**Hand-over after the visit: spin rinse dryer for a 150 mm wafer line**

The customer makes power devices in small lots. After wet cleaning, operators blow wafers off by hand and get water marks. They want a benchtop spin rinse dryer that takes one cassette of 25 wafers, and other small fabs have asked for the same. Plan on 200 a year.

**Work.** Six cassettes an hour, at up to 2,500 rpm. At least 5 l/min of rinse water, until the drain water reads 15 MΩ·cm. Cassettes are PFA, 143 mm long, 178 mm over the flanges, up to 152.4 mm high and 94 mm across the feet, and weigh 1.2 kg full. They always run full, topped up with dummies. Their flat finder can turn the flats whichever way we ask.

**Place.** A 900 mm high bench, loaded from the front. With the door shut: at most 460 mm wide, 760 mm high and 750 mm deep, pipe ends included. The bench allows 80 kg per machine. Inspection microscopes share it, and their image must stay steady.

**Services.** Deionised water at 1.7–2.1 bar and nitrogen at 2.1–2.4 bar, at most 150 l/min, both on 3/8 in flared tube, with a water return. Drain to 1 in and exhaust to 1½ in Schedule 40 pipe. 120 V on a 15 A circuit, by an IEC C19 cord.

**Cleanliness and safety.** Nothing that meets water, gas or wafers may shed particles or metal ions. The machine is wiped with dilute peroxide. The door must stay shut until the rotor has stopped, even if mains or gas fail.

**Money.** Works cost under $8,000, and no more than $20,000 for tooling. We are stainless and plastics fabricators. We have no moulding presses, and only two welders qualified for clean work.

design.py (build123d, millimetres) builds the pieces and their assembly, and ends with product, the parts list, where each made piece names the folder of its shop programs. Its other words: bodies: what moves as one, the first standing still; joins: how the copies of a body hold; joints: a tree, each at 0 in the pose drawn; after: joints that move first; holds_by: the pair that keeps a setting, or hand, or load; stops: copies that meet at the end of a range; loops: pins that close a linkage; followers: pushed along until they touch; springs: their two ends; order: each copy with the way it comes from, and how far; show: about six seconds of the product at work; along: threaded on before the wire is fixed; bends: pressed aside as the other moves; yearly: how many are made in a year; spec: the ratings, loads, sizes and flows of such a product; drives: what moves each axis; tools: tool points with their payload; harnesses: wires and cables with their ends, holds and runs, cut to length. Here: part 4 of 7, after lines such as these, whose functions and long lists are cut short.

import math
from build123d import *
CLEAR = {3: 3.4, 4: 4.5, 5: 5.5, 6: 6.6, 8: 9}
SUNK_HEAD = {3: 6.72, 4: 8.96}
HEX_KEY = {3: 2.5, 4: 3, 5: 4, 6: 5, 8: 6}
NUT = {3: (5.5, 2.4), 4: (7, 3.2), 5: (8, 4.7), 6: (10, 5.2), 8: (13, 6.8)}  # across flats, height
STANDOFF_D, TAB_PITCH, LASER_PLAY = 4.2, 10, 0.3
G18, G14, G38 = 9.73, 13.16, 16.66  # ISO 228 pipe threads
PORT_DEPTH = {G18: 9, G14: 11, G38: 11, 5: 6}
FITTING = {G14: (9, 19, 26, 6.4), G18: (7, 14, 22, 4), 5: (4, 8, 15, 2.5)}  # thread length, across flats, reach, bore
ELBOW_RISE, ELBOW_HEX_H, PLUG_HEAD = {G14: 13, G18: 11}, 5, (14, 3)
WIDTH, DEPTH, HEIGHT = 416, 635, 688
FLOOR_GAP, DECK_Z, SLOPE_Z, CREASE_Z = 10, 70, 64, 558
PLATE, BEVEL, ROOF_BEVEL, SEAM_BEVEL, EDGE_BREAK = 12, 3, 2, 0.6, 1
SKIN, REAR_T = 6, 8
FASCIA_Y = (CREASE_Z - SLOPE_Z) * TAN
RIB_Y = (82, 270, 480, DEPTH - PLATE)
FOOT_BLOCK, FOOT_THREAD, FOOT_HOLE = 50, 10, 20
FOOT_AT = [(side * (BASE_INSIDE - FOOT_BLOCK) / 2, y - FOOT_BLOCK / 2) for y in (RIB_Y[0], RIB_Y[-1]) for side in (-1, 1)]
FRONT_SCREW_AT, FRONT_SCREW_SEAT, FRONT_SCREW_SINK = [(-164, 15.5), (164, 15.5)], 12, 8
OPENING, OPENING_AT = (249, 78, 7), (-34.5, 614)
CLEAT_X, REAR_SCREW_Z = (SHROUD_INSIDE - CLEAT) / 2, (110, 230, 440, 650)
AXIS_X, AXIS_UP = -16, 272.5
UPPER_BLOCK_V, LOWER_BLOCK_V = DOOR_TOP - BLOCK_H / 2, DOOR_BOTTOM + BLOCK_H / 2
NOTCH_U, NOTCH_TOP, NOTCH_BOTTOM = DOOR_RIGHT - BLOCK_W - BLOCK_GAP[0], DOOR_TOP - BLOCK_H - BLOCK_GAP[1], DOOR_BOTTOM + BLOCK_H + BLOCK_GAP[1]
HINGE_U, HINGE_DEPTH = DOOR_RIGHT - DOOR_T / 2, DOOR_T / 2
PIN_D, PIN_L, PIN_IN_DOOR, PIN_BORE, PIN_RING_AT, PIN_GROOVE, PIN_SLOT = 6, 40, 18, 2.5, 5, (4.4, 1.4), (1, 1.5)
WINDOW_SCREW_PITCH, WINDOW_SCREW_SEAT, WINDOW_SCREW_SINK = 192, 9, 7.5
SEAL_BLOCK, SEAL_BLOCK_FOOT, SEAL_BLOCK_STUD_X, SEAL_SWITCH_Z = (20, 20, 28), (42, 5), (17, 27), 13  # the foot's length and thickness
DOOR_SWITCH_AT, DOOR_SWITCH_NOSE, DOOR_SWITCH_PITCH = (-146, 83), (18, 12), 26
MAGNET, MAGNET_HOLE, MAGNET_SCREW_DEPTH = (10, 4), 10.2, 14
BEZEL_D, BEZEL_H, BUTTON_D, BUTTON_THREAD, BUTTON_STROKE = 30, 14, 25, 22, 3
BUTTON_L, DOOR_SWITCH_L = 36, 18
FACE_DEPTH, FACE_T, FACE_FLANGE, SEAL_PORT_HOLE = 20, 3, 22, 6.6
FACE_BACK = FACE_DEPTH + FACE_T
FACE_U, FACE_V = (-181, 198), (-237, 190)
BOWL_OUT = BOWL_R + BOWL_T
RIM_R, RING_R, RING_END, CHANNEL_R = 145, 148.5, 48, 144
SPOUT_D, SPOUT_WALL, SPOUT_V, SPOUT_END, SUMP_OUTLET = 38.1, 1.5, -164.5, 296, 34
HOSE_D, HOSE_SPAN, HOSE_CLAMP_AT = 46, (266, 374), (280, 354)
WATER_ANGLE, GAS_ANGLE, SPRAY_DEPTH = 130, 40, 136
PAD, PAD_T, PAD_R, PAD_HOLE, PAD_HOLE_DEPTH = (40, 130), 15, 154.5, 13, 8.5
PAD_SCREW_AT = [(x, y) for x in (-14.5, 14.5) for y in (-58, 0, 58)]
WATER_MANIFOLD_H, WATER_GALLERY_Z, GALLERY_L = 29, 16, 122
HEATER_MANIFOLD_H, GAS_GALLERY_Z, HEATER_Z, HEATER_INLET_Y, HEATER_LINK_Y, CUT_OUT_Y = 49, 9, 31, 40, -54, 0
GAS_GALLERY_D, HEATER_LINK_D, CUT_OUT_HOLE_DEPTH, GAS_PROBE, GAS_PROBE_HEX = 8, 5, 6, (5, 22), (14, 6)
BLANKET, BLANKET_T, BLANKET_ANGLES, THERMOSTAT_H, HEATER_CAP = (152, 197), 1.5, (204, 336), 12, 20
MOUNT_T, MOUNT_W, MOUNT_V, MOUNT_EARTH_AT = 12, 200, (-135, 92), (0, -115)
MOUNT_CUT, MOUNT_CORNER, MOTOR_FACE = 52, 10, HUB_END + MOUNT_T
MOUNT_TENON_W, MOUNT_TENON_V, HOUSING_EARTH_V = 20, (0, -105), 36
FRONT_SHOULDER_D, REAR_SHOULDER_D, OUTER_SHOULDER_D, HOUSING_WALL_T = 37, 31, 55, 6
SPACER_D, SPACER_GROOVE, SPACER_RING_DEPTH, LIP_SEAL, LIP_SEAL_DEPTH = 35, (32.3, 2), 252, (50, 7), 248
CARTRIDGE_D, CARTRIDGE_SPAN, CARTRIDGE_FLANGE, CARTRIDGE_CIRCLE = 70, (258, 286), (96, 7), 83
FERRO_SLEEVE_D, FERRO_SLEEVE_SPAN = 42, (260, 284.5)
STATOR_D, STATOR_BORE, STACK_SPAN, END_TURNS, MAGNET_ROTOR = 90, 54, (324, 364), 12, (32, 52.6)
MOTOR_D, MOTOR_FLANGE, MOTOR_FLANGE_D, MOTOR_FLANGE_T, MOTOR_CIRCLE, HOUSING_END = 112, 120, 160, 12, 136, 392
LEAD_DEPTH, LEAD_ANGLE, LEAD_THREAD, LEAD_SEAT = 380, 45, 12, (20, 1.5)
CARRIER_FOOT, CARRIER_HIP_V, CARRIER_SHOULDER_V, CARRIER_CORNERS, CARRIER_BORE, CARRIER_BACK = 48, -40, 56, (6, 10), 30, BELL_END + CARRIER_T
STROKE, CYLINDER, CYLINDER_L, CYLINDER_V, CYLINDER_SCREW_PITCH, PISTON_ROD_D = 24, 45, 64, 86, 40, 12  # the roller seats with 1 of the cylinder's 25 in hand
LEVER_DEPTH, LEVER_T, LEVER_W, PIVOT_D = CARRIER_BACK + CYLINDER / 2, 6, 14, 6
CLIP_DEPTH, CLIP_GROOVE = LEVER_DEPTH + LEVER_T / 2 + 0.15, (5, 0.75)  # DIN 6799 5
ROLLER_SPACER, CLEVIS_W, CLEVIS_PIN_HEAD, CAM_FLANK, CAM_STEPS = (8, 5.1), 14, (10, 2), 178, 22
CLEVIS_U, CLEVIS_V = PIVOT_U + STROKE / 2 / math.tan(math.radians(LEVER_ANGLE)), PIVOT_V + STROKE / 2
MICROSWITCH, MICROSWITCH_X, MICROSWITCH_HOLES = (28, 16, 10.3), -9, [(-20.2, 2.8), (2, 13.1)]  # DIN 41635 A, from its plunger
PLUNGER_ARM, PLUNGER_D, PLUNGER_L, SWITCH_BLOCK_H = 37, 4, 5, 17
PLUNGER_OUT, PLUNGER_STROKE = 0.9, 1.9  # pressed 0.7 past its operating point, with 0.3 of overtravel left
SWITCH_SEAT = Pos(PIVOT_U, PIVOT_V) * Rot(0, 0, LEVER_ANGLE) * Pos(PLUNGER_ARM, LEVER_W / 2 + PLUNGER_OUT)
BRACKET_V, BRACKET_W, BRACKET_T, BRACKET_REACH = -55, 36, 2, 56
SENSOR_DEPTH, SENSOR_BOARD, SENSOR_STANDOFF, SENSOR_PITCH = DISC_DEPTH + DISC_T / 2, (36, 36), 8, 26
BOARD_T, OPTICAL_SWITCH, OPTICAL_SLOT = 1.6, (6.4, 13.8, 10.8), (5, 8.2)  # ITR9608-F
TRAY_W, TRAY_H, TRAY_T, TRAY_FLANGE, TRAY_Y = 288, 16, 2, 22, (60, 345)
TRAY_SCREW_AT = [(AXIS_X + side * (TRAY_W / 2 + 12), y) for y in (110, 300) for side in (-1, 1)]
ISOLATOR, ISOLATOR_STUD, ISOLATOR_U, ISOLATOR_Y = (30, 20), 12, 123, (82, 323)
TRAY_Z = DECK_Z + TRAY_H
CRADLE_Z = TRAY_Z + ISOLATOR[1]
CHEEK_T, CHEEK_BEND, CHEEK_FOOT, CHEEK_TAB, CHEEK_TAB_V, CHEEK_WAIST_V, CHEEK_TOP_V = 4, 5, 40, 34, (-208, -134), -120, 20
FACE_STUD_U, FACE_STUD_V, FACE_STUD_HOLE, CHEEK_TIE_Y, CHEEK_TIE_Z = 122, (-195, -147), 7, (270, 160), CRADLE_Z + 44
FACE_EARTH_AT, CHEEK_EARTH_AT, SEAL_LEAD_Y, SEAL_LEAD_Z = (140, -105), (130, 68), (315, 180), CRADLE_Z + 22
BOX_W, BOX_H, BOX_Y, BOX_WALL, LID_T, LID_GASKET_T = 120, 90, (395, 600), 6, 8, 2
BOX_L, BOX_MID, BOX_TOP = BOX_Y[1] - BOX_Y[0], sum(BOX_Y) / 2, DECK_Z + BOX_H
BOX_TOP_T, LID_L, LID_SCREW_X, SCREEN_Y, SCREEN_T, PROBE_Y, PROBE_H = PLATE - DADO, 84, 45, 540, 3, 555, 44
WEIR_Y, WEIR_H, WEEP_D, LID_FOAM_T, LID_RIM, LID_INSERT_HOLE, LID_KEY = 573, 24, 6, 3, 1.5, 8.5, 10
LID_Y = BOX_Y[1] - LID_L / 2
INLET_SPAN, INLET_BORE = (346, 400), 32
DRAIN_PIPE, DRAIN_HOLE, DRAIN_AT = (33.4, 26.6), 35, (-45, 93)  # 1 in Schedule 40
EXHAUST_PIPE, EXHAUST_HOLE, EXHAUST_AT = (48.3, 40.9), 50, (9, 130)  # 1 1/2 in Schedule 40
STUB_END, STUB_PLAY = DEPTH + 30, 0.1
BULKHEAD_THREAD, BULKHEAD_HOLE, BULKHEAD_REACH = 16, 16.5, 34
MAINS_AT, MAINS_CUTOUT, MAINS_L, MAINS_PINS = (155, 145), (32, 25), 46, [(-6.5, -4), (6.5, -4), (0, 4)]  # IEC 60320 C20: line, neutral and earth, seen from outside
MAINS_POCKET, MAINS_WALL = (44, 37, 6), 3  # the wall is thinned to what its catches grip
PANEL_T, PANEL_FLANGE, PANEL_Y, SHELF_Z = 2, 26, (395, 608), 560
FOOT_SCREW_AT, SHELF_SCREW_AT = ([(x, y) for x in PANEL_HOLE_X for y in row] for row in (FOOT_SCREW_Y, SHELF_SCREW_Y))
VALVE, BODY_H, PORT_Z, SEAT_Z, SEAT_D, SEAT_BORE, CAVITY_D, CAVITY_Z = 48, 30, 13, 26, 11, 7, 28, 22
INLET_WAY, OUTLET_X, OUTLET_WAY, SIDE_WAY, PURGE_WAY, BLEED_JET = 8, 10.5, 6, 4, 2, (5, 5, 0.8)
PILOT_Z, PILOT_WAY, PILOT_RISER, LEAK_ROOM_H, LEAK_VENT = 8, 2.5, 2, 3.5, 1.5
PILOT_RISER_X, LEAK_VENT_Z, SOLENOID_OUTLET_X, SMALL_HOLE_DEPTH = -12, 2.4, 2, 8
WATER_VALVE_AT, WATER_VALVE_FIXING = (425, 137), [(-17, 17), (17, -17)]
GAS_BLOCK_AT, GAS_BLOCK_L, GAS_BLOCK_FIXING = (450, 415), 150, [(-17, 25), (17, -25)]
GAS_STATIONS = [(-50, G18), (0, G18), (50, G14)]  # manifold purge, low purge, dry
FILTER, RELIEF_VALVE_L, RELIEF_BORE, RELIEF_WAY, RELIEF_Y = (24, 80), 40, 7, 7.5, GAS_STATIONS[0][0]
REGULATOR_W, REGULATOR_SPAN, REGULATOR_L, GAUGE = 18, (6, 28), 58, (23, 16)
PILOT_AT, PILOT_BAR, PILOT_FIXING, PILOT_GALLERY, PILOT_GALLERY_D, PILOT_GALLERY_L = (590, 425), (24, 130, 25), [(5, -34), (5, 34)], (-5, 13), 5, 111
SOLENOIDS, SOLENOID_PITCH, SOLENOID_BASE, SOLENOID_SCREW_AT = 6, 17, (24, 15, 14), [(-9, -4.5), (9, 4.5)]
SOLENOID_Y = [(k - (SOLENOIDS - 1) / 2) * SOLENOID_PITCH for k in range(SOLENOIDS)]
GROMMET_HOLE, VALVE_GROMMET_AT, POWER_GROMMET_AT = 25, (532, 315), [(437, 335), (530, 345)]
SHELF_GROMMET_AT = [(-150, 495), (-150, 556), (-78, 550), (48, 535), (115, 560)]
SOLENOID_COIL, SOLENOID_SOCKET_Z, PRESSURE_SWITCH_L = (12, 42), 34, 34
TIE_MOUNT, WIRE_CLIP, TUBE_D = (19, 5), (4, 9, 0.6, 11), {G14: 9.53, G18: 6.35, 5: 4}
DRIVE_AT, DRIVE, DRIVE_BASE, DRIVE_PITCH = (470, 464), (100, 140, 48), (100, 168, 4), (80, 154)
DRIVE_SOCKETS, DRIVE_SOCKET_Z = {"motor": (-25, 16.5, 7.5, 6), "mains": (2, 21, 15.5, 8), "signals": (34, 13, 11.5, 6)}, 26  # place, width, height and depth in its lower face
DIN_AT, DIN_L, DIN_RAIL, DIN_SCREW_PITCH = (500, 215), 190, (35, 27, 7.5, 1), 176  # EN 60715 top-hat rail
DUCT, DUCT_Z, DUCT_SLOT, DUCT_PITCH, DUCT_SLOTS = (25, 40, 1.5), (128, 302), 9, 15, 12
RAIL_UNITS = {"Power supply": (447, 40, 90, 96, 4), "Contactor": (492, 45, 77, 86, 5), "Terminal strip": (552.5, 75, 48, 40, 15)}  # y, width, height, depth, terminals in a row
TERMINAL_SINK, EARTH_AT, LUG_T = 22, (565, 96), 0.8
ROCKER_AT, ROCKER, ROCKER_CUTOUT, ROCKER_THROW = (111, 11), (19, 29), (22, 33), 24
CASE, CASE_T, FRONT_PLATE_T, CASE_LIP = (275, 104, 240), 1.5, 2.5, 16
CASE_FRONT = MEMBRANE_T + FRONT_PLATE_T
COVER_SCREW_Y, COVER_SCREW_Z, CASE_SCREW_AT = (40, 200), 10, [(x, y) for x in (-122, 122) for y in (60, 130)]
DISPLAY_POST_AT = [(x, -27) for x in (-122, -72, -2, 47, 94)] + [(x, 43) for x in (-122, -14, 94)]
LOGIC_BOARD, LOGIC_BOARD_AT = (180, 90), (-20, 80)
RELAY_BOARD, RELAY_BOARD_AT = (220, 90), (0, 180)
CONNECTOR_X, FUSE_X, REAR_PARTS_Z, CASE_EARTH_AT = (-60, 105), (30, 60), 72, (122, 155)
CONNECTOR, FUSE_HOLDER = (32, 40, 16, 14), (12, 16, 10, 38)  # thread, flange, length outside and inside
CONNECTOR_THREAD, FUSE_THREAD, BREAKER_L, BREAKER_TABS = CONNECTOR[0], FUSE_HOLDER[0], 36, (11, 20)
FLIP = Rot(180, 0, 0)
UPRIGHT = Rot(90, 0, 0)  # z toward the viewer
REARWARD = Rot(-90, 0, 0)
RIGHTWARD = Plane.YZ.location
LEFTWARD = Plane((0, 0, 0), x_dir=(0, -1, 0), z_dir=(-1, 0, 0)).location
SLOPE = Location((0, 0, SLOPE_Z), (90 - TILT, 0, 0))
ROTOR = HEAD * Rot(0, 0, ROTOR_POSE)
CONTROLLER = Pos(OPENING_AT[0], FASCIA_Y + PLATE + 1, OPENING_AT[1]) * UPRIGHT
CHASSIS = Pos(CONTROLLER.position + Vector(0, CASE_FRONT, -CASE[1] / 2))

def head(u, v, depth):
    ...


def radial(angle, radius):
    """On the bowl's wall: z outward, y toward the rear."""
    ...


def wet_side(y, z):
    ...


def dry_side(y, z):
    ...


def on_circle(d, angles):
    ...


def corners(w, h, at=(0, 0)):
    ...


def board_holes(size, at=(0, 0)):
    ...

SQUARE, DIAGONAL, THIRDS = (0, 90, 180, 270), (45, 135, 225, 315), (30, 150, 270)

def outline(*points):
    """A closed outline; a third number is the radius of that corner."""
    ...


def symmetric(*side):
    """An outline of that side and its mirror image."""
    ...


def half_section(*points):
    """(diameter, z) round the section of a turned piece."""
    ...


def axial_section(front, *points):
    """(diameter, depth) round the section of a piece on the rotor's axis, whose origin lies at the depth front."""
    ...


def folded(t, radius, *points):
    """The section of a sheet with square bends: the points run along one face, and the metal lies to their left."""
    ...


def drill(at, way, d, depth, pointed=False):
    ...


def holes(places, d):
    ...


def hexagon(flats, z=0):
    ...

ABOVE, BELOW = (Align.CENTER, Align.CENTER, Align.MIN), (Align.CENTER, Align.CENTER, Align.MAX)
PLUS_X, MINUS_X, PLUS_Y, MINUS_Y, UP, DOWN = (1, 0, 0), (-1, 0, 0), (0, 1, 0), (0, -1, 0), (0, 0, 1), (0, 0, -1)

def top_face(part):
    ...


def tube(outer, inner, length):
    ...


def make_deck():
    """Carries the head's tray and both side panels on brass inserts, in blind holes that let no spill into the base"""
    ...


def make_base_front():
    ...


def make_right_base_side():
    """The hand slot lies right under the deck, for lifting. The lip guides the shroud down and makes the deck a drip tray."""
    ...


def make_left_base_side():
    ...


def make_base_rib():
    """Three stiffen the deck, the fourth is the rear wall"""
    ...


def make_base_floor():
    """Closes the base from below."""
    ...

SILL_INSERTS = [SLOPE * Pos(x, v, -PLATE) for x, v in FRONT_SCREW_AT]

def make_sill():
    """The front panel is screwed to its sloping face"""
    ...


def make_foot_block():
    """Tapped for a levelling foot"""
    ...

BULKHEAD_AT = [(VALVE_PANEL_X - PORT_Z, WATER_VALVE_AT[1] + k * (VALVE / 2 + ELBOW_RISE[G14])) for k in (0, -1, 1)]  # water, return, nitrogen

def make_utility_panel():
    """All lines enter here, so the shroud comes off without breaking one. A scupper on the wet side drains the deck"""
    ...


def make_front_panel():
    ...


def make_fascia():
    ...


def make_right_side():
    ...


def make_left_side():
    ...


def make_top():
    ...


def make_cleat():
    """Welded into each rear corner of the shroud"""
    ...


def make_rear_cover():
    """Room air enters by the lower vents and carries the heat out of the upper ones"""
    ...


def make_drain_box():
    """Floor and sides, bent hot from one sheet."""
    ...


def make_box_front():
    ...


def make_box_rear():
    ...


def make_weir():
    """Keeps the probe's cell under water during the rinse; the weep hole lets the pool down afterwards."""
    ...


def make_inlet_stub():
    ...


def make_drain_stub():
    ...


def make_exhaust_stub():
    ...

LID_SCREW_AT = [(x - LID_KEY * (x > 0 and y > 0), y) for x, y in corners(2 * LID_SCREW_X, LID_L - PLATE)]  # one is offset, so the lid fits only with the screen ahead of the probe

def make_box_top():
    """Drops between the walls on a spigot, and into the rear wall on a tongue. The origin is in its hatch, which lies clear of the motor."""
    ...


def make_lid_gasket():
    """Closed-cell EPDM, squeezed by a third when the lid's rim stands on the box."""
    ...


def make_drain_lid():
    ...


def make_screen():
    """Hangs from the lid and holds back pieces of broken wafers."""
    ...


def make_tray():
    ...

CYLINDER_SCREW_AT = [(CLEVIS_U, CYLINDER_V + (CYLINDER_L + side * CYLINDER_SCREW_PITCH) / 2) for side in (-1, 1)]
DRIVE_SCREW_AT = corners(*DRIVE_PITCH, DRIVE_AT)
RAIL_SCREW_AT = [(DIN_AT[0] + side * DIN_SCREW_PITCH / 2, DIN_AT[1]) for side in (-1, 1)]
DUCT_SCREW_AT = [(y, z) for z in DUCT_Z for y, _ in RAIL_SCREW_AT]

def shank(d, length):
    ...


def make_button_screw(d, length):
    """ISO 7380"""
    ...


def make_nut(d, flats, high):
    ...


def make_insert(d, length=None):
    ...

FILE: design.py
# ---------------------------------------------------------------- Bought units
def make_button_body():
    with BuildPart() as part:
        revolve(half_section((0, -BUTTON_L), (BUTTON_THREAD - 2, -BUTTON_L), (BUTTON_THREAD - 2, -14), (BUTTON_THREAD, -14), (BUTTON_THREAD, 0), (BEZEL_D, 0), (BEZEL_D, BEZEL_H, 1), (BUTTON_D + 0.4, BEZEL_H),
                             (BUTTON_D + 0.4, BEZEL_H - 4 - BUTTON_STROKE), (10.2, BEZEL_H - 4 - BUTTON_STROKE), (10.2, -12), (0, -12)), Axis.Z)
        with Locations((0, 0, -BUTTON_L)), GridLocations(TAB_PITCH, 0, 2, 1):
            Box(0.8, 4.8, 7, align=BELOW)
    return part.part


def make_button_cap():
    with BuildPart() as part:
        revolve(half_section((0, BEZEL_H + 0.5), (BUTTON_D, BEZEL_H + 0.5, 1), (BUTTON_D, BEZEL_H - 4), (10, BEZEL_H - 4), (10, -8), (0, -8)), Axis.Z)
    return part.part


def snap_body(w, h, depth, wall):
    """A body for a cut-out of w by h, with a catch above and below that springs out behind the wall."""
    y = h / 2 - 0.1
    with BuildPart() as part:
        with BuildSketch():
            RectangleRounded(w - 0.2, h - 0.2, 3)
        extrude(amount=-depth)
        extrude(Plane.YZ * outline((-y - 0.7, -wall), (-y, -wall - 5), (y, -wall - 5), (y + 0.7, -wall)), 4, both=True)
    return part.part


def make_breaker():
    with BuildPart() as part:
        add(snap_body(*ROCKER_CUTOUT, BREAKER_L, CASE_FRONT + CASE_T))
        Box(ROCKER_CUTOUT[0] + 2, ROCKER_CUTOUT[1] + 4, 1, align=ABOVE)
        Box(ROCKER[0] + 0.4, ROCKER[1] + 2, 16, mode=Mode.SUBTRACT)
        drill((-ROCKER[0] / 2 - 1, 0, -2), PLUS_X, 3.1, ROCKER[0] + 2)
        with Locations((0, 0, -BREAKER_L)), GridLocations(*BREAKER_TABS, 2, 2):
            Box(6.3, 0.8, 9, align=BELOW)
    return part.part


def make_rocker():
    """The origin is on its pivot."""
    half = ROCKER[1] / 2
    with BuildPart() as part:
        extrude(Plane.YZ * outline((-half, -2), (half, -2), (half, 7, 1), (0, 4.5, 20), (-half, 7, 1)), ROCKER[0] / 2, both=True)
        Cylinder(1.5, ROCKER[0] + 1.8, rotation=(0, 90, 0))
    return part.part


def make_foot():
    """A low pad, so that a spanner reaches its flats under the floor."""
    with BuildPart() as part:
        revolve(half_section((0, 0), (36, 0), (36, 3), (18, 4), (FOOT_THREAD, 4), (FOOT_THREAD, 49), (0, 49)), Axis.Z)
        extrude(hexagon(14, 4), 5)
    return part.part


def make_isolator():
    d, h = ISOLATOR
    with BuildPart() as part:
        revolve(half_section((0, h + ISOLATOR_STUD), (8, h + ISOLATOR_STUD), (8, h), (d, h), (d, h - 2), (d - 4, h / 2, 12), (d, 2), (d, 0), *shank(8, ISOLATOR_STUD)), Axis.Z)
    return part.part


def make_hose_clamp():
    with BuildPart() as part:
        Cylinder(HOSE_D / 2 + 0.7, 12, align=BELOW)
        with Locations((HOSE_D / 2 + 4, 0, -6)):
            Box(9, 18, 12)
            Cylinder(3.5, 28, rotation=(90, 0, 0))
        Hole(HOSE_D / 2 - 0.2)
    return part.part


def make_probe():
    """Its electrodes lie in the last 14 of the stem, below the cross hole; the weir holds the water 20 over its tip."""
    with BuildPart() as part:
        revolve(half_section((0, PROBE_H), (12, PROBE_H), (12, 34), (20, 30), (20, 0), (G38, 0), (G38, -12), (12.7, -12), (12.7, -100), (0, -100)), Axis.Z)
        extrude(hexagon(24), 10)
        drill((0, -7, -84), PLUS_Y, 4, 14)
    return part.part


def make_blanket():
    """Bonded to the shell, with its control and limit thermostats."""
    arc = math.degrees(BLANKET[1] / BOWL_OUT)
    with BuildPart() as part:
        revolve(Rot(0, 0, -arc / 2) * half_section((2 * BOWL_OUT, 0), (2 * (BOWL_OUT + BLANKET_T), 0), (2 * (BOWL_OUT + BLANKET_T), -BLANKET[0]), (2 * BOWL_OUT, -BLANKET[0])), Axis.Z, arc)
        with Locations(*[Pos(BOWL_OUT + 0.5, 0, z) * Rot(0, 90, 0) for z in (-70, -100)]):
            Cylinder(8, 9, align=ABOVE)
        with Locations((BOWL_OUT + 3.5, 0, 12 - BLANKET[0])):
            Box(6, 16, 20)
    return part.part


def make_cartridge_heater():
    with BuildPart() as part:
        revolve(half_section((0, HEATER_CAP), (12.7, HEATER_CAP), (12.7, 0), (G38, 0), (G38, -9), (12.7, -9), (12.7, -112), (0, -112)), Axis.Z)
        extrude(hexagon(22), 8)
    return part.part


def make_gas_thermostat():
    """Its probe stands in the gas that leaves the cartridge. 125 l/min need 200 W to reach 100 C, so it cycles the heater."""
    (d, reach), (flats, high), length = GAS_PROBE, GAS_PROBE_HEX, FITTING[G18][0]
    with BuildPart() as part:
        revolve(half_section((0, high + THERMOSTAT_H), (16, high + THERMOSTAT_H), (16, high), (G18, high), (G18, -length), (d, -length), (d, -reach, 1), (0, -reach)), Axis.Z)
        extrude(hexagon(flats), high)
        with Locations((0, 0, high + THERMOSTAT_H)), GridLocations(TAB_PITCH, 0, 2, 1):
            Box(0.8, 6.3, 8, align=ABOVE)
    return part.part


def make_thermal_cut_out():
    with BuildPart() as part:
        revolve(half_section((0, THERMOSTAT_H), (16, THERMOSTAT_H), (16, 0), *shank(4, 4)), Axis.Z)
        with Locations((0, 0, THERMOSTAT_H)), GridLocations(TAB_PITCH, 0, 2, 1):
            Box(0.8, 6.3, 8, align=ABOVE)
    return part.part


def make_door_magnet():
    with BuildPart() as part:
        Cylinder(MAGNET[0] / 2, MAGNET[1], align=BELOW)
        CounterSinkHole(CLEAR[3] / 2, SUNK_HEAD[3] / 2, counter_sink_angle=90)
    return part.part


def make_door_switch():
    with BuildPart() as part:
        Box(DOOR_SWITCH_NOSE[0], DOOR_SWITCH_PITCH + 9, 3, align=BELOW)
        with Locations((0, 0, FACE_T)):
            Box(DOOR_SWITCH_NOSE[0] - 0.6, DOOR_SWITCH_NOSE[1] - 0.6, DOOR_SWITCH_L, align=BELOW)
        with Locations((0, 0, FACE_T - DOOR_SWITCH_L)), GridLocations(0, TAB_PITCH, 1, 2):
            Box(4.8, 0.8, 7, align=BELOW)
        holes([(0, side * DOOR_SWITCH_PITCH / 2) for side in (-1, 1)], CLEAR[3])
    return part.part

def make_lever_switch():
    """Closed only while the lever is lifted, so the drive can't start against the roller."""
    with BuildPart() as part:
        with Locations((MICROSWITCH_X, MICROSWITCH[1] / 2)):
            Box(*MICROSWITCH)
        with Locations((MICROSWITCH_X, MICROSWITCH[1])), GridLocations(TAB_PITCH, 0, 2, 1):
            Box(0.8, 7, 4.8, align=(Align.CENTER, Align.MIN, Align.CENTER))
        holes(MICROSWITCH_HOLES, 3.1)
        drill((0, 0, 0), PLUS_Y, PLUNGER_D + 0.1, PLUNGER_L + 0.5)
    return part.part


def make_switch_plunger():
    """Pressed in; the origin is on the face of the switch."""
    with BuildPart() as part:
        revolve(half_section((0, -PLUNGER_OUT), (PLUNGER_D, -PLUNGER_OUT, PLUNGER_D / 2 - 0.1), (PLUNGER_D, PLUNGER_L), (0, PLUNGER_L)), Axis.Z)
    return part.part


def make_optical_switch():
    with BuildPart() as part:
        Box(*OPTICAL_SWITCH, align=ABOVE)
        chamfer(top_face(part).edges().filter_by(Axis.X), 1)
        with Locations((0, 0, OPTICAL_SWITCH[2])):
            Box(OPTICAL_SWITCH[0], *OPTICAL_SLOT, align=BELOW, mode=Mode.SUBTRACT)
    return part.part


def make_lip_seal():
    d, w = LIP_SEAL
    with BuildPart() as part:
        revolve(half_section((d, 0), (d, -w), (SPACER_D + 2, -w), (SPACER_D - 0.5, -1.5), (SPACER_D + 3, -0.5), (SPACER_D + 5, 2 - w), (d - 4, 2 - w), (d - 4, 0)), Axis.Z)
    return part.part


def make_ferrofluid_case():
    (start, end), (flange, thick), bore = CARTRIDGE_SPAN, CARTRIDGE_FLANGE, FERRO_SLEEVE_D + 0.2
    body = CARTRIDGE_D - 0.03
    with BuildPart() as part:
        revolve(axial_section(MOTOR_FACE, (bore, start), (body - 1, start), (body, start + 1), (body, MOTOR_FACE - thick), (flange, MOTOR_FACE - thick), (flange, MOTOR_FACE), (body, MOTOR_FACE),
                              (body, end), (OUTER_SHOULDER_D, end), (OUTER_SHOULDER_D, end - 3), (bore, end - 3)), Axis.Z)
        holes(on_circle(CARTRIDGE_CIRCLE, DIAGONAL), CLEAR[4])
    return part.part


def make_stator():
    start, end = STACK_SPAN
    with BuildPart() as part:
        revolve(axial_section(start, (STATOR_BORE, start), (STATOR_BORE + 4, start), (STATOR_BORE + 4, start - END_TURNS, 4), (STATOR_D - 8, start - END_TURNS, 4), (STATOR_D - 8, start), (STATOR_D, start),
                              (STATOR_D, end), (STATOR_D - 8, end), (STATOR_D - 8, end + END_TURNS, 4), (STATOR_BORE + 4, end + END_TURNS, 4), (STATOR_BORE + 4, end), (STATOR_BORE, end)), Axis.Z)
        with Locations(Pos(0, 0, start - LEAD_DEPTH + 1) * radial(LEAD_ANGLE, STATOR_D / 2 - 4)):
            Box(12, 11, 7, align=BELOW)
    return part.part


CYLINDER_PORT_Y = CYLINDER_L - 7


def make_cylinder_body():
    """The origin is on the face where the rod comes out, toward -y."""
    with BuildPart() as part:
        with BuildSketch(Plane.XZ):
            RectangleRounded(CYLINDER, CYLINDER, 5)
        extrude(amount=-CYLINDER_L)
        drill((0, 0, 0), PLUS_Y, PISTON_ROD_D + 0.1, STROKE + 20)
        for _, v in CYLINDER_SCREW_AT:
            drill((0, v - CYLINDER_V, CYLINDER / 2), DOWN, 5, 10)
        drill((-CYLINDER / 2, CYLINDER_PORT_Y, 0), PLUS_X, 5, PORT_DEPTH[5])
    return part.part


def make_cylinder_rod():
    """With its clevis; the origin is on the pin."""
    with BuildPart() as part:
        with Locations((0, 8)):
            Box(12, 30, CLEVIS_W)
        with BuildSketch(Plane.XZ.offset(-23)):
            Circle(PISTON_ROD_D / 2 - 0.01)
        extrude(amount=23 - (CYLINDER_V - CLEVIS_V + STROKE + 20))
        Box(12, 24, LEVER_T + 0.4, mode=Mode.SUBTRACT)
        Hole(PIVOT_D / 2)
    return part.part


def make_clevis_pin():
    """The origin is under its head."""
    (across, high), (root, width), shaft, groove = CLEVIS_PIN_HEAD, CLIP_GROOVE, PIVOT_D - 0.05, -CLEVIS_W - 0.2
    with BuildPart() as part:
        revolve(half_section((0, high), (across, high), (across, 0), (shaft, 0), (shaft, groove), (root, groove), (root, groove - width), (shaft, groove - width), *shank(shaft, CLEVIS_W + 3)[1:]), Axis.Z)
    return part.part


def make_union(thread, bore=None):
    """A straight tube fitting: flared on pipe threads, push-in on M5."""
    length, flats, reach, usual = FITTING[thread]
    with BuildPart() as part:
        revolve(half_section((0, reach), (flats - 2, reach), (flats, reach - 1), (flats, 0.4 * reach), (thread, 0.4 * reach), *shank(thread, length)[1:]), Axis.Z)
        extrude(hexagon(flats), 0.25 * reach)
        Hole((bore or usual) / 2)
    return part.part


def make_elbow(thread):
    """The stud is screwed home by its hexagon, and the body swivels on it. The tube leaves along x."""
    (length, flats, reach, bore), rise = FITTING[thread], ELBOW_RISE[thread]
    with BuildPart() as part:
        revolve(half_section((0, 0), *shank(thread, length)), Axis.Z)
        extrude(hexagon(flats), ELBOW_HEX_H)
        Cylinder(flats / 2 - 1, rise + flats / 2 - 1, align=ABOVE)
        with Locations(Pos(reach, 0, rise) * Rot(0, 90, 0)):
            Cylinder(thread / 2, reach, align=BELOW)
            Cylinder(flats / 2, 0.55 * reach, align=BELOW)
        drill((0, 0, -length), UP, bore, length + rise + bore / 2)
        drill((0, 0, rise), PLUS_X, bore - 0.1, reach)
    return part.part


def make_gallery_plug():
    """DIN 908 G1/8"""
    with BuildPart() as part:
        revolve(half_section((0, PLUG_HEAD[1]), PLUG_HEAD, (PLUG_HEAD[0], 0), *shank(G18, FITTING[G18][0])), Axis.Z)
        extrude(hexagon(HEX_KEY[6], PLUG_HEAD[1]), -HEX_KEY[6], mode=Mode.SUBTRACT)
    return part.part


def make_bulkhead():
    """For 3/8 in flared tube at both ends."""
    _, flats, reach, bore = FITTING[G14]
    with BuildPart() as part:
        revolve(half_section((0, reach), (flats - 2, reach), (flats, reach - 1), (flats, 0.4 * reach), (BULKHEAD_THREAD, 0.4 * reach), *shank(BULKHEAD_THREAD, BULKHEAD_REACH)[1:]), Axis.Z)
        extrude(hexagon(22), 6)
        Hole(bore / 2)
    return part.part


CHECK_VALVE_L = 48


def make_check_valve():
    length, flats, _, bore = FITTING[G18]
    with BuildPart() as part:
        revolve(half_section((0, CHECK_VALVE_L), (flats, CHECK_VALVE_L), (flats, 35), (G18, 35), (G18, 30), (18, 30), (18, 0), *shank(G18, length)), Axis.Z)
        Hole(bore / 2)
    return part.part


def make_bleed_jet():
    d, length, orifice = BLEED_JET
    with BuildPart() as part:
        add(make_button_screw(d, length))
        Hole(orifice / 2)
    return part.part


def make_filter():
    """Changed in place by the hexagons at its ends, once the elbow's stud is screwed out."""
    d, length = FILTER
    with BuildPart() as part:
        revolve(half_section((0, length), (18, length), (18, length - 10), (d, length - 14), (d, 12), (18, 8), (18, 0), *shank(G14, FITTING[G14][0])), Axis.Z)
        for z in (0, length - 8):
            extrude(hexagon(FITTING[G14][1], z), 8)
        Hole(FITTING[G14][3] / 2)
        drill((0, 0, length), DOWN, G14, PORT_DEPTH[G14])
    return part.part


def make_pressure_switch():
    with BuildPart() as part:
        revolve(half_section((0, PRESSURE_SWITCH_L), (22, PRESSURE_SWITCH_L, 2), (22, 7), (G18, 7), *shank(G18, FITTING[G18][0])[1:]), Axis.Z)
        extrude(hexagon(17), 7)
        with Locations((0, 0, PRESSURE_SWITCH_L)), GridLocations(TAB_PITCH, 0, 2, 1):
            Box(0.8, 6.3, 8, align=ABOVE)
    return part.part


def make_relief_valve():
    length, flats, _, _ = FITTING[G14]
    with BuildPart() as part:
        revolve(half_section((0, RELIEF_VALVE_L), (flats - 2, RELIEF_VALVE_L, 2), (flats - 2, 0), *shank(G14, length)), Axis.Z)
        extrude(hexagon(flats), 8)
        drill((0, 0, -length), UP, RELIEF_BORE, length + 6)
        drill((0, -flats, 14), PLUS_Y, RELIEF_BORE, 2 * flats)
    return part.part


def make_seal_regulator():
    """Gas enters by its stud and leaves toward y; the gauge faces -x. A lock nut keeps the screw's setting."""
    (low, high), (dial, proud), w, middle = REGULATOR_SPAN, GAUGE, REGULATOR_W, sum(REGULATOR_SPAN) / 2
    with BuildPart() as part:
        revolve(half_section((0, REGULATOR_L), (5, REGULATOR_L), (5, REGULATOR_L - 9), (w - 2, REGULATOR_L - 9, 2), (w - 2, low), (G18, low), *shank(G18, FITTING[G18][0])[1:]), Axis.Z)
        extrude(hexagon(FITTING[G18][1]), low)
        extrude(hexagon(NUT[5][0], REGULATOR_L - 9), 3)
        with Locations((0, 0, middle)):
            Box(w, w, high - low)
        with Locations(Pos(-w / 2 - proud, 0, middle) * Rot(0, 90, 0)):
            Cylinder(4, proud, align=ABOVE)
            Cylinder(dial / 2, proud - 5, align=ABOVE)
        drill((0, 0, -FITTING[G18][0]), UP, FITTING[G18][3], FITTING[G18][0] + low)
        drill((0, w / 2, middle), MINUS_Y, 5, PORT_DEPTH[5])
    return part.part


def make_solenoid():
    w, h = SOLENOID_COIL
    with BuildPart() as part:
        Box(*SOLENOID_BASE, align=ABOVE)
        Box(w, SOLENOID_BASE[1], h, align=ABOVE)
        holes(SOLENOID_SCREW_AT, CLEAR[3])
        with Locations((w / 2, 0, SOLENOID_SOCKET_Z)):
            Box(10, 7.6, 6, mode=Mode.SUBTRACT)
    return part.part


def make_grommet():
    with BuildPart() as part:
        revolve(half_section((GROMMET_HOLE - 6, 2.5, 1), (GROMMET_HOLE + 5, 2.5, 2), (GROMMET_HOLE + 5, 0), (GROMMET_HOLE, 0), (GROMMET_HOLE, -PANEL_T), (GROMMET_HOLE + 5, -PANEL_T),
                             (GROMMET_HOLE + 5, -PANEL_T - 2.5, 2), (GROMMET_HOLE - 6, -PANEL_T - 2.5, 1)), Axis.Z)
    return part.part


def make_tie_mount():
    """The tie passes under its bridge along y, round a line that runs along x."""
    with BuildPart() as part:
        Box(TIE_MOUNT[0], TIE_MOUNT[0], 1.5, align=ABOVE)
        Box(10, 5, TIE_MOUNT[1], align=ABOVE)
        with Locations((0, 0, 1.5)):
            Box(5, 5, 2, align=ABOVE, mode=Mode.SUBTRACT)
    return part.part


def make_wire_clip():
    """The origin is on its screw; the wires run along y."""
    bore, w, t, reach = WIRE_CLIP
    with BuildPart() as part:
        with BuildSketch(Plane.XZ):
            with Locations((-w / 2, 0)):
                Rectangle(reach + w / 2, 2 * t, align=(Align.MIN, Align.MIN))
            with Locations((reach, bore / 2 + t)):
                Circle(bore / 2 + t)
                Circle(bore / 2, mode=Mode.SUBTRACT)
        extrude(amount=w / 2, both=True)
        Hole(CLEAR[4] / 2)
    return part.part


def make_motor_drive():
    w, h, d = DRIVE
    with BuildPart() as part:
        Box(*DRIVE_BASE, align=ABOVE)
        Box(w, h, d, align=ABOVE)
        with Locations((-12, 0, d)), GridLocations(8, 0, 8, 1):
            Box(5, h, 14, align=BELOW, mode=Mode.SUBTRACT)
        holes(corners(*DRIVE_PITCH), CLEAR[4])
        for x, wide, high, deep in DRIVE_SOCKETS.values():
            with Locations((x, -h / 2, DRIVE_SOCKET_Z)):
                Box(wide, 2 * deep, high, mode=Mode.SUBTRACT)
    return part.part


def make_din_rail():
    brim, crown, high, t = DIN_RAIL
    with BuildPart() as part:
        extrude(Plane.YZ * folded(t, 0.5, (-brim / 2, high - t), (-crown / 2, high - t), (-crown / 2, 0), (crown / 2, 0), (crown / 2, high - t), (brim / 2, high - t)), DIN_L / 2, both=True)
        holes([(side * DIN_SCREW_PITCH / 2, 0) for side in (-1, 1)], CLEAR[4])
    return part.part


def make_rail_unit(name):
    """Clips over the rail's brim, on which its origin lies; a row of terminals above and below."""
    (_, w, h, d, poles), brim, t = RAIL_UNITS[name], DIN_RAIL[0] / 2, DIN_RAIL[3]
    side = [(brim, 0), (brim, -t), (brim - 0.8, -t), (brim, -4), (h / 2, -4), (h / 2, d - 14), (h / 2 - 12, d - 14), (h / 2 - 12, d)]
    with BuildPart() as part:
        extrude(Plane.YZ * symmetric(*side), w / 2, both=True)
        with Locations((0, 0, d - 14)), GridLocations(w / poles, h - 12, poles, 2):
            Hole(1.8, 4)
        with Locations((0, 0, d - TERMINAL_SINK)), GridLocations(w / poles, h, poles, 2):
            Box(4, 16, 5, mode=Mode.SUBTRACT)
    return part.part


def make_duct():
    w, h, t = DUCT
    with BuildPart() as part:
        Box(DIN_L, w, h, align=ABOVE)
        with Locations((0, 0, h - 3)), GridLocations(0, w, 1, 2):
            Box(DIN_L, 1.2, 2, mode=Mode.SUBTRACT)
        with Locations((0, 0, t)):
            Box(DIN_L, w - 2 * t, h, align=ABOVE, mode=Mode.SUBTRACT)
        with Locations((0, 0, 10)), GridLocations(DUCT_PITCH, 0, DUCT_SLOTS, 1):
            Box(DUCT_SLOT, w, h, align=ABOVE, mode=Mode.SUBTRACT)
        holes([(side * DIN_SCREW_PITCH / 2, 0) for side in (-1, 1)], CLEAR[4])
    return part.part


def make_duct_cover():
    """Its lips spring into the grooves of the duct's fingers."""
    half = DUCT[0] / 2
    side = [(half, 0), (half, -2), (half - 0.5, -2), (half, -4), (half + 1, -4), (half + 1, 1.2, 1)]
    with BuildPart() as part:
        extrude(Plane.YZ * symmetric(*side), DIN_L / 2, both=True)
    return part.part


def make_mains_inlet():
    w, h = MAINS_CUTOUT
    with BuildPart() as part:
        add(snap_body(w, h, MAINS_L, MAINS_WALL))
        Box(w + 5, h + 5, 3, align=ABOVE)
        with BuildSketch(Plane.XY.offset(3)):
            RectangleRounded(w - 3, h - 4, 3)
        extrude(amount=-20, mode=Mode.SUBTRACT)
        with Locations((0, 0, -17)), Locations(*MAINS_PINS):
            Box(5, 2, 16, align=ABOVE)
            Box(6.3, 0.8, 38, align=BELOW)
    return part.part


def make_panel_socket(d, flange, front, back):
    """A round body, held by a nut behind the wall."""
    with BuildPart() as part:
        revolve(half_section((0, front - 1), (d - 10, front - 1), (d - 10, 4), (d - 6, 4), (d - 6, front), (d - 2, front), (d - 2, 3), (flange, 3), (flange, 0), *shank(d, back)), Axis.Z)
    return part.part


def make_fuse_holder():
    with BuildPart() as part:
        add(make_panel_socket(*FUSE_HOLDER))
        with Locations((0, 0, 2 - FUSE_HOLDER[3])), GridLocations(TAB_PITCH, 0, 2, 1):
            Box(0.8, 6.3, 10, align=BELOW)
    return part.part


# ---------------------------------------------------------------- Places
def rotor(x, y, depth):
    return ROTOR * Pos(x, y, -depth)


def on_rail(name):
    return dry_side(RAIL_UNITS[name][0], DIN_AT[1]) * Pos(0, 0, DIN_RAIL[2])


def on_shelf(x, y):
    return Pos(x, y, SHELF_Z + PANEL_T)


def each(piece, places):
    return [place * piece for place in places]


WATER_PAD, GAS_PAD = (head(0, 0, SPRAY_DEPTH) * radial(angle, PAD_R) for angle in (WATER_ANGLE, GAS_ANGLE))
WATER_VALVE, GAS_BLOCK, PILOT = (wet_side(*at) for at in (WATER_VALVE_AT, GAS_BLOCK_AT, PILOT_AT))
VALVE_NAMES = ("water valve", "manifold purge valve", "low purge valve", "dry valve")
VALVES = [WATER_VALVE * Pos(0, 0, BODY_H)] + [GAS_BLOCK * Pos(0, y, BODY_H) for y, _ in GAS_STATIONS]
FORE, AFT = Rot(0, 90, 0), Rot(0, -90, 0)
GAS_OUTLETS = [GAS_BLOCK * Pos(VALVE / 2, y, PORT_Z) * FORE for y, _ in GAS_STATIONS]
FILTER_PLACE = GAS_BLOCK * Pos(0, -GAS_BLOCK_L / 2, PORT_Z) * UPRIGHT
CHECK_VALVE = WATER_VALVE * Pos(OUTLET_X, VALVE / 2, PORT_Z) * REARWARD
BULKHEADS = [Pos(x, DEPTH, z) * REARWARD for x, z in BULKHEAD_AT]
POSITIONER, LEVER_SWITCH = head(CLEVIS_U, CYLINDER_V, LEVER_DEPTH), head(0, 0, CARRIER_BACK + SWITCH_BLOCK_H + MICROSWITCH[2] / 2) * SWITCH_SEAT
CLEVIS_PIN = head(CLEVIS_U, CLEVIS_V, LEVER_DEPTH + CLEVIS_W / 2) * FLIP
LARGE_UNIONS = [WATER_VALVE * Pos(-VALVE / 2, 0, PORT_Z) * AFT, GAS_OUTLETS[2], WATER_PAD * Pos(0, PAD[1] / 2, WATER_GALLERY_Z) * REARWARD]
LARGE_ELBOWS = [WATER_VALVE * Pos(VALVE / 2, 0, PORT_Z) * FORE * Rot(0, 0, 90), WATER_VALVE * Pos(0, -VALVE / 2, PORT_Z) * UPRIGHT * Rot(0, 0, 180),
                FILTER_PLACE * Pos(0, 0, FILTER[1]) * Rot(0, 0, 180)]
SMALL_UNION = GAS_PAD * Pos(0, PAD[1] / 2, GAS_GALLERY_Z) * REARWARD
SMALL_ELBOWS = [GAS_OUTLETS[0] * Rot(0, 0, -90), GAS_BLOCK * Pos(0, GAS_BLOCK_L / 2, PORT_Z) * REARWARD * Rot(0, 0, 180),
                PILOT * Pos(PILOT_GALLERY[0], PILOT_BAR[1] / 2, PILOT_GALLERY[1]) * REARWARD]
VALVE_PILOTS = [valve * Pos(-VALVE / 2, 0, PILOT_Z) * AFT for valve in VALVES]
PILOT_OUTLETS = [PILOT * Pos(PILOT_BAR[0] / 2, y, PILOT_Z) * FORE for y in SOLENOID_Y[1:]]
SEAL_REGULATOR = PILOT * Pos(SOLENOID_OUTLET_X, -PILOT_BAR[1] / 2, PILOT_GALLERY[1]) * UPRIGHT
POSITIONER_PORT, SEAL_PORT = POSITIONER * Pos(-CYLINDER / 2, CYLINDER_PORT_Y, 0) * AFT, head(HINGE_U, LOWER_BLOCK_V, FACE_BACK) * FLIP
SEAL_OUTLET, SEAL_RESTRICTOR = SEAL_REGULATOR * Pos(0, REGULATOR_W / 2, sum(REGULATOR_SPAN) / 2) * REARWARD, SEAL_PORT * Pos(0, 0, SEAL_BLOCK[2])
PILOT_FITTINGS = VALVE_PILOTS + PILOT_OUTLETS + [POSITIONER_PORT, SEAL_OUTLET]
LID = Pos(AXIS_X, LID_Y, BOX_TOP + BOX_TOP_T + LID_GASKET_T)
QUARTER, BEHIND, CHEEK_U = Rot(0, 0, 90), Pos(0, 0, -PANEL_T) * FLIP, MOUNT_W / 2 + CHEEK_T
# Tie mounts: the piece that carries each, and its place, x along the line
TIES = {
    "mount top": ("Motor mount", head(0, MOUNT_V[1] - 10, MOTOR_FACE) * FLIP),
    "mount side": ("Motor mount", head(84, -42, MOTOR_FACE) * FLIP * QUARTER),
    "mount right": ("Motor mount", head(45, -92, MOTOR_FACE) * FLIP),
    "mount left": ("Motor mount", head(-60, -92, MOTOR_FACE) * FLIP),
    "right post": ("Right cheek", head(CHEEK_U, -30, MOTOR_FACE) * FORE),
    "left post": ("Left cheek", head(-CHEEK_U, -30, MOTOR_FACE) * AFT),
    **{f"{hand} cheek {k}": (f"{hand.title()} cheek", Pos(AXIS_X + side * CHEEK_U, y, CHEEK_TIE_Z) * facing)
       for hand, side, facing in (("right", 1, RIGHTWARD), ("left", -1, LEFTWARD)) for k, y in enumerate(CHEEK_TIE_Y, 1)},
    "left heel": ("Left cheek", Pos(AXIS_X - CHEEK_U, TRAY_Y[1] - 20, CHEEK_TIE_Z) * LEFTWARD),
    **{f"seal lead {k}": ("Right cheek", Pos(AXIS_X + CHEEK_U, y, SEAL_LEAD_Z) * RIGHTWARD) for k, y in enumerate(SEAL_LEAD_Y, 1)},
    "face low": ("Face plate", head(FACE_U[0] + 16, -95, FACE_BACK) * FLIP * QUARTER),
    "face high": ("Face plate", head(FACE_U[0] + 16, 25, FACE_BACK) * FLIP * QUARTER),
    "wet high": ("Valve panel", wet_side(562, 285) * QUARTER),
    "wet low": ("Valve panel", wet_side(545, 200) * QUARTER),
    "wet pilot": ("Valve panel", wet_side(536, 370) * QUARTER),
    "wet grommet": ("Valve panel", wet_side(485, 320) * BEHIND),
    "wet front": ("Valve panel", wet_side(425, 320) * BEHIND),
    **{f"left bay {k}": ("Valve panel", wet_side(560, z) * BEHIND * QUARTER) for k, z in enumerate((485, 375, 265), 1)},
    **{f"left bay {k}": ("Valve panel", wet_side(y, 200) * BEHIND) for k, y in enumerate((510, 415), 4)},
    "lever lead": ("Valve panel", wet_side(525, 420) * BEHIND * QUARTER),
    **{f"right bay {k}": ("Power panel", dry_side(530, z) * BEHIND * QUARTER) for k, z in enumerate((500, 400), 1)},
    "right bay 3": ("Power panel", dry_side(490, 270) * BEHIND * QUARTER),
    "right bay 4": ("Power panel", dry_side(425, 185) * BEHIND),
    **{f"dry {k}": ("Power panel", dry_side(567.5, z) * QUARTER) for k, z in enumerate((485, 375), 1)},
    "control plug": ("Shelf", on_shelf(OPENING_AT[0] + CONNECTOR_X[0], 500) * QUARTER),
    "power plug": ("Shelf", on_shelf(OPENING_AT[0] + CONNECTOR_X[1] + 12, 520) * Rot(0, 0, 60)),
    "shelf right": ("Shelf", on_shelf(-5, 470)),
    "shelf left": ("Shelf", on_shelf(-115, 470)),
    "shelf valves": ("Shelf", on_shelf(-120, 541) * Rot(0, 0, -35)),
    "shelf rear": ("Shelf", on_shelf(-5, 530)),
}
TIE_MOUNTS = [place for _, place in TIES.values()]
SHELF_GROMMETS, POWER_GROMMETS = [on_shelf(*at) for at in SHELF_GROMMET_AT], [dry_side(*at) for at in POWER_GROMMET_AT]
CLIP_SCREW_AT, HEATER_TOP = PAD_SCREW_AT[-1], GAS_PAD * Pos(0, 0, HEATER_MANIFOLD_H)
CARTRIDGE_HEATER = GAS_PAD * Pos(0, PAD[1] / 2, HEATER_Z) * REARWARD
GAS_THERMOSTAT, CUT_OUT, HEATER_ELBOW = (HEATER_TOP * Pos(0, y) * QUARTER for y in (HEATER_LINK_Y, CUT_OUT_Y, HEATER_INLET_Y))
BLANKETS = [head(0, 0, RING_END + 1) * Rot(0, 0, angle) for angle in BLANKET_ANGLES]
PRESSURE_SWITCHES = [SEAL_PORT * Pos(0, -SEAL_BLOCK[1] / 2, SEAL_SWITCH_Z) * UPRIGHT, GAS_BLOCK * Pos(-VALVE / 2, GAS_STATIONS[-1][0], PORT_Z) * AFT]
PILOT_SOLENOIDS = [PILOT * Pos(0, y, PILOT_BAR[2]) for y in SOLENOID_Y]
PROBE = LID * Pos(DRAIN_AT[0] - AXIS_X, PROBE_Y - LID_Y, LID_T)
MAINS_INLET = Pos(MAINS_AT[0], DEPTH, MAINS_AT[1]) * REARWARD
PANEL_EARTH, MOUNT_EARTH, CASE_EARTH = dry_side(*EARTH_AT), head(*MOUNT_EARTH_AT, MOTOR_FACE) * FLIP, CHASSIS * Pos(*CASE_EARTH_AT, CASE_T)
CHEEK_EARTH, FACE_EARTH = Pos(AXIS_X + CHEEK_U, CHEEK_EARTH_AT[0], CRADLE_Z + CHEEK_EARTH_AT[1]) * RIGHTWARD, head(*FACE_EARTH_AT, FACE_BACK) * FLIP
HOUSING_EARTH = head(MOTOR_FLANGE / 2, HOUSING_EARTH_V, MOTOR_FACE + MOTOR_FLANGE_T / 2) * FORE
EARTH_STUDS = [(PANEL_EARTH, PANEL_T), (CHEEK_EARTH, CHEEK_T), (FACE_EARTH, FACE_T)]
LOWER_PIN = head(HINGE_U, NOTCH_BOTTOM + PIN_IN_DOOR, HINGE_DEPTH) * REARWARD
WINDOW_SCREWS = [head(u, v, WINDOW_SCREW_SINK) for u, v in corners(WINDOW_SCREW_PITCH, WINDOW_SCREW_PITCH)]
SENSOR = head(0, BRACKET_V, SENSOR_DEPTH) * REARWARD
SENSOR_POSTS = [SENSOR * Pos(side * SENSOR_PITCH / 2, 0) for side in (-1, 1)]
DISPLAY_POSTS = [CONTROLLER * Pos(x, y, -CASE_FRONT) * FLIP for x, y in DISPLAY_POST_AT]
FLOOR_POSTS = [CHASSIS * Pos(x, y) for x, y in board_holes(LOGIC_BOARD, LOGIC_BOARD_AT) + board_holes(RELAY_BOARD, RELAY_BOARD_AT)]
COVER_SCREWS = [CHASSIS * Pos(side * CASE[0] / 2, y, COVER_SCREW_Z) * Rot(0, side * 90, 0) for side in (-1, 1) for y in COVER_SCREW_Y]
CASE_REAR = CHASSIS * Pos(0, CASE[2], REAR_PARTS_Z) * REARWARD
ROCKER_PIVOT = CONTROLLER * Pos(*ROCKER_AT, -2)
REAR_SCREWS = [Pos(side * CLEAT_X, DEPTH, z) * REARWARD for side in (-1, 1) for z in REAR_SCREW_Z]
POWER_SCREWS = [(at, DRIVE_BASE[2]) for at in DRIVE_SCREW_AT] + [(at, DIN_RAIL[3]) for at in RAIL_SCREW_AT] + [(at, DUCT[2]) for at in DUCT_SCREW_AT]

if __name__ == "__main__":
    assembly = Compound(children=[
        Pos(0, 0, DECK_Z) * make_deck(),  # Deck-1
        Pos(0, 0, FLOOR_GAP) * UPRIGHT * make_base_front(),  # Base front-1
        Pos(WIDTH / 2, 0, 0) * RIGHTWARD * make_right_base_side(),  # Right base side-1
        Pos(-WIDTH / 2, 0, 0) * LEFTWARD * make_left_base_side(),  # Left base side-1
        *each(make_base_rib(), [Pos(0, y, FLOOR_GAP + SKIN) * UPRIGHT for y in RIB_Y]),  # Base rib
        Pos(0, 0, FLOOR_GAP) * make_base_floor(),  # Base floor-1
        Location() * make_sill(),  # Sill-1
        *each(make_foot_block(), [Pos(x, y, DECK_Z - PLATE) for x, y in FOOT_AT]),  # Foot block
        *each(make_foot(), [Pos(x, y, 0) for x, y in FOOT_AT]),  # Levelling foot
        *each(make_insert(6), [Pos(x, y, DECK_Z) for x, y in TRAY_SCREW_AT + FOOT_SCREW_AT]),  # Deck insert
        *each(make_insert(5), SILL_INSERTS),  # Sill insert
        Pos(0, DEPTH - REAR_T, 0) * UPRIGHT * make_utility_panel(),  # Utility panel-1
        *each(make_bulkhead(), BULKHEADS),  # Bulkhead union
        *each(make_nut(BULKHEAD_THREAD, 22, 5), [at * Pos(0, 0, -REAR_T) * FLIP for at in BULKHEADS]),  # Bulkhead nut
        MAINS_INLET * make_mains_inlet(),  # Mains inlet-1

        SLOPE * make_front_panel(),  # Front panel-1
        Pos(0, FASCIA_Y, CREASE_Z) * UPRIGHT * make_fascia(),  # Fascia-1
        Pos(WIDTH / 2, 0, 0) * RIGHTWARD * make_right_side(),  # Right side-1
        Pos(-WIDTH / 2, 0, 0) * LEFTWARD * make_left_side(),  # Left side-1
        Pos(0, DEPTH, HEIGHT) * make_top(),  # Top-1

        *each(make_cleat(), [Pos(side * CLEAT_X, DEPTH - REAR_T, 0) for side in (-1, 1)]),  # Cleat
        *each(make_insert(4), [at * Pos(0, 0, -REAR_T) for at in REAR_SCREWS]),  # Cleat insert
        Pos(0, DEPTH - REAR_T, 0) * UPRIGHT * make_rear_cover(),  # Rear cover-1
        *each(make_button_screw(4, 16), REAR_SCREWS),  # Rear screw
        *each(make_button_screw(5, 12), [SLOPE * Pos(x, v, -FRONT_SCREW_SINK) for x, v in FRONT_SCREW_AT]),  # Front screw

        Pos(AXIS_X, BOX_MID, DECK_Z) * make_drain_box(),  # Drain box-1
        Pos(AXIS_X, BOX_Y[0], DECK_Z) * make_box_front(),  # Box front-1
        Pos(AXIS_X, BOX_Y[1] - PLATE, DECK_Z) * make_box_rear(),  # Box rear-1
        Pos(AXIS_X, WEIR_Y, DECK_Z + BOX_WALL) * UPRIGHT * make_weir(),  # Weir-1
        Pos(AXIS_X, LID_Y, BOX_TOP) * make_box_top(),  # Box top-1
        head(0, SPOUT_V, INLET_SPAN[1]) * make_inlet_stub(),  # Inlet stub-1
        Pos(DRAIN_AT[0], STUB_END, DRAIN_AT[1]) * UPRIGHT * make_drain_stub(),  # Drain stub-1
        Pos(EXHAUST_AT[0], STUB_END, EXHAUST_AT[1]) * UPRIGHT * make_exhaust_stub(),  # Exhaust stub-1
        *each(make_insert(4), [LID * Pos(x, y, -LID_GASKET_T) for x, y in LID_SCREW_AT]),  # Box insert
        LID * Pos(0, 0, -LID_GASKET_T) * make_lid_gasket(),  # Lid gasket-1
        LID * make_drain_lid(),  # Drain lid-1
        LID * Pos(0, SCREEN_Y - LID_Y) * UPRIGHT * make_screen(),  # Screen-1
        *each(make_button_screw(4, 16), [LID * Pos(x, y, LID_T) for x, y in LID_SCREW_AT]),  # Lid screw
        PROBE * make_probe(),  # Resistivity probe-1
        head(0, SPOUT_V, HOSE_SPAN[1]) * tube(HOSE_D, SPOUT_D - 0.4, HOSE_SPAN[1] - HOSE_SPAN[0]),  # Drain hose-1
        *each(make_hose_clamp(), [head(0, SPOUT_V, depth) for depth in HOSE_CLAMP_AT]),  # Hose clamp

        Pos(AXIS_X, 0, DECK_Z) * make_tray(),  # Tray-1
        *each(make_button_screw(6, 10), [Pos(x, y, DECK_Z + TRAY_T) for x, y in TRAY_SCREW_AT]),  # Tray screw
        *each(make_isolator(), [Pos(AXIS_X + side * ISOLATOR_U, y, TRAY_Z) for side in (-1, 1) for y in ISOLATOR_Y]),  # Isolator
        *each(make_nut(8, *NUT[8]), [Pos(AXIS_X + side * ISOLATOR_U, y, z) for z in (TRAY_Z - TRAY_T - NUT[8][1], CRADLE_Z + CHEEK_T) for side in (-1, 1) for y in ISOLATOR_Y]),  # Isolator nut
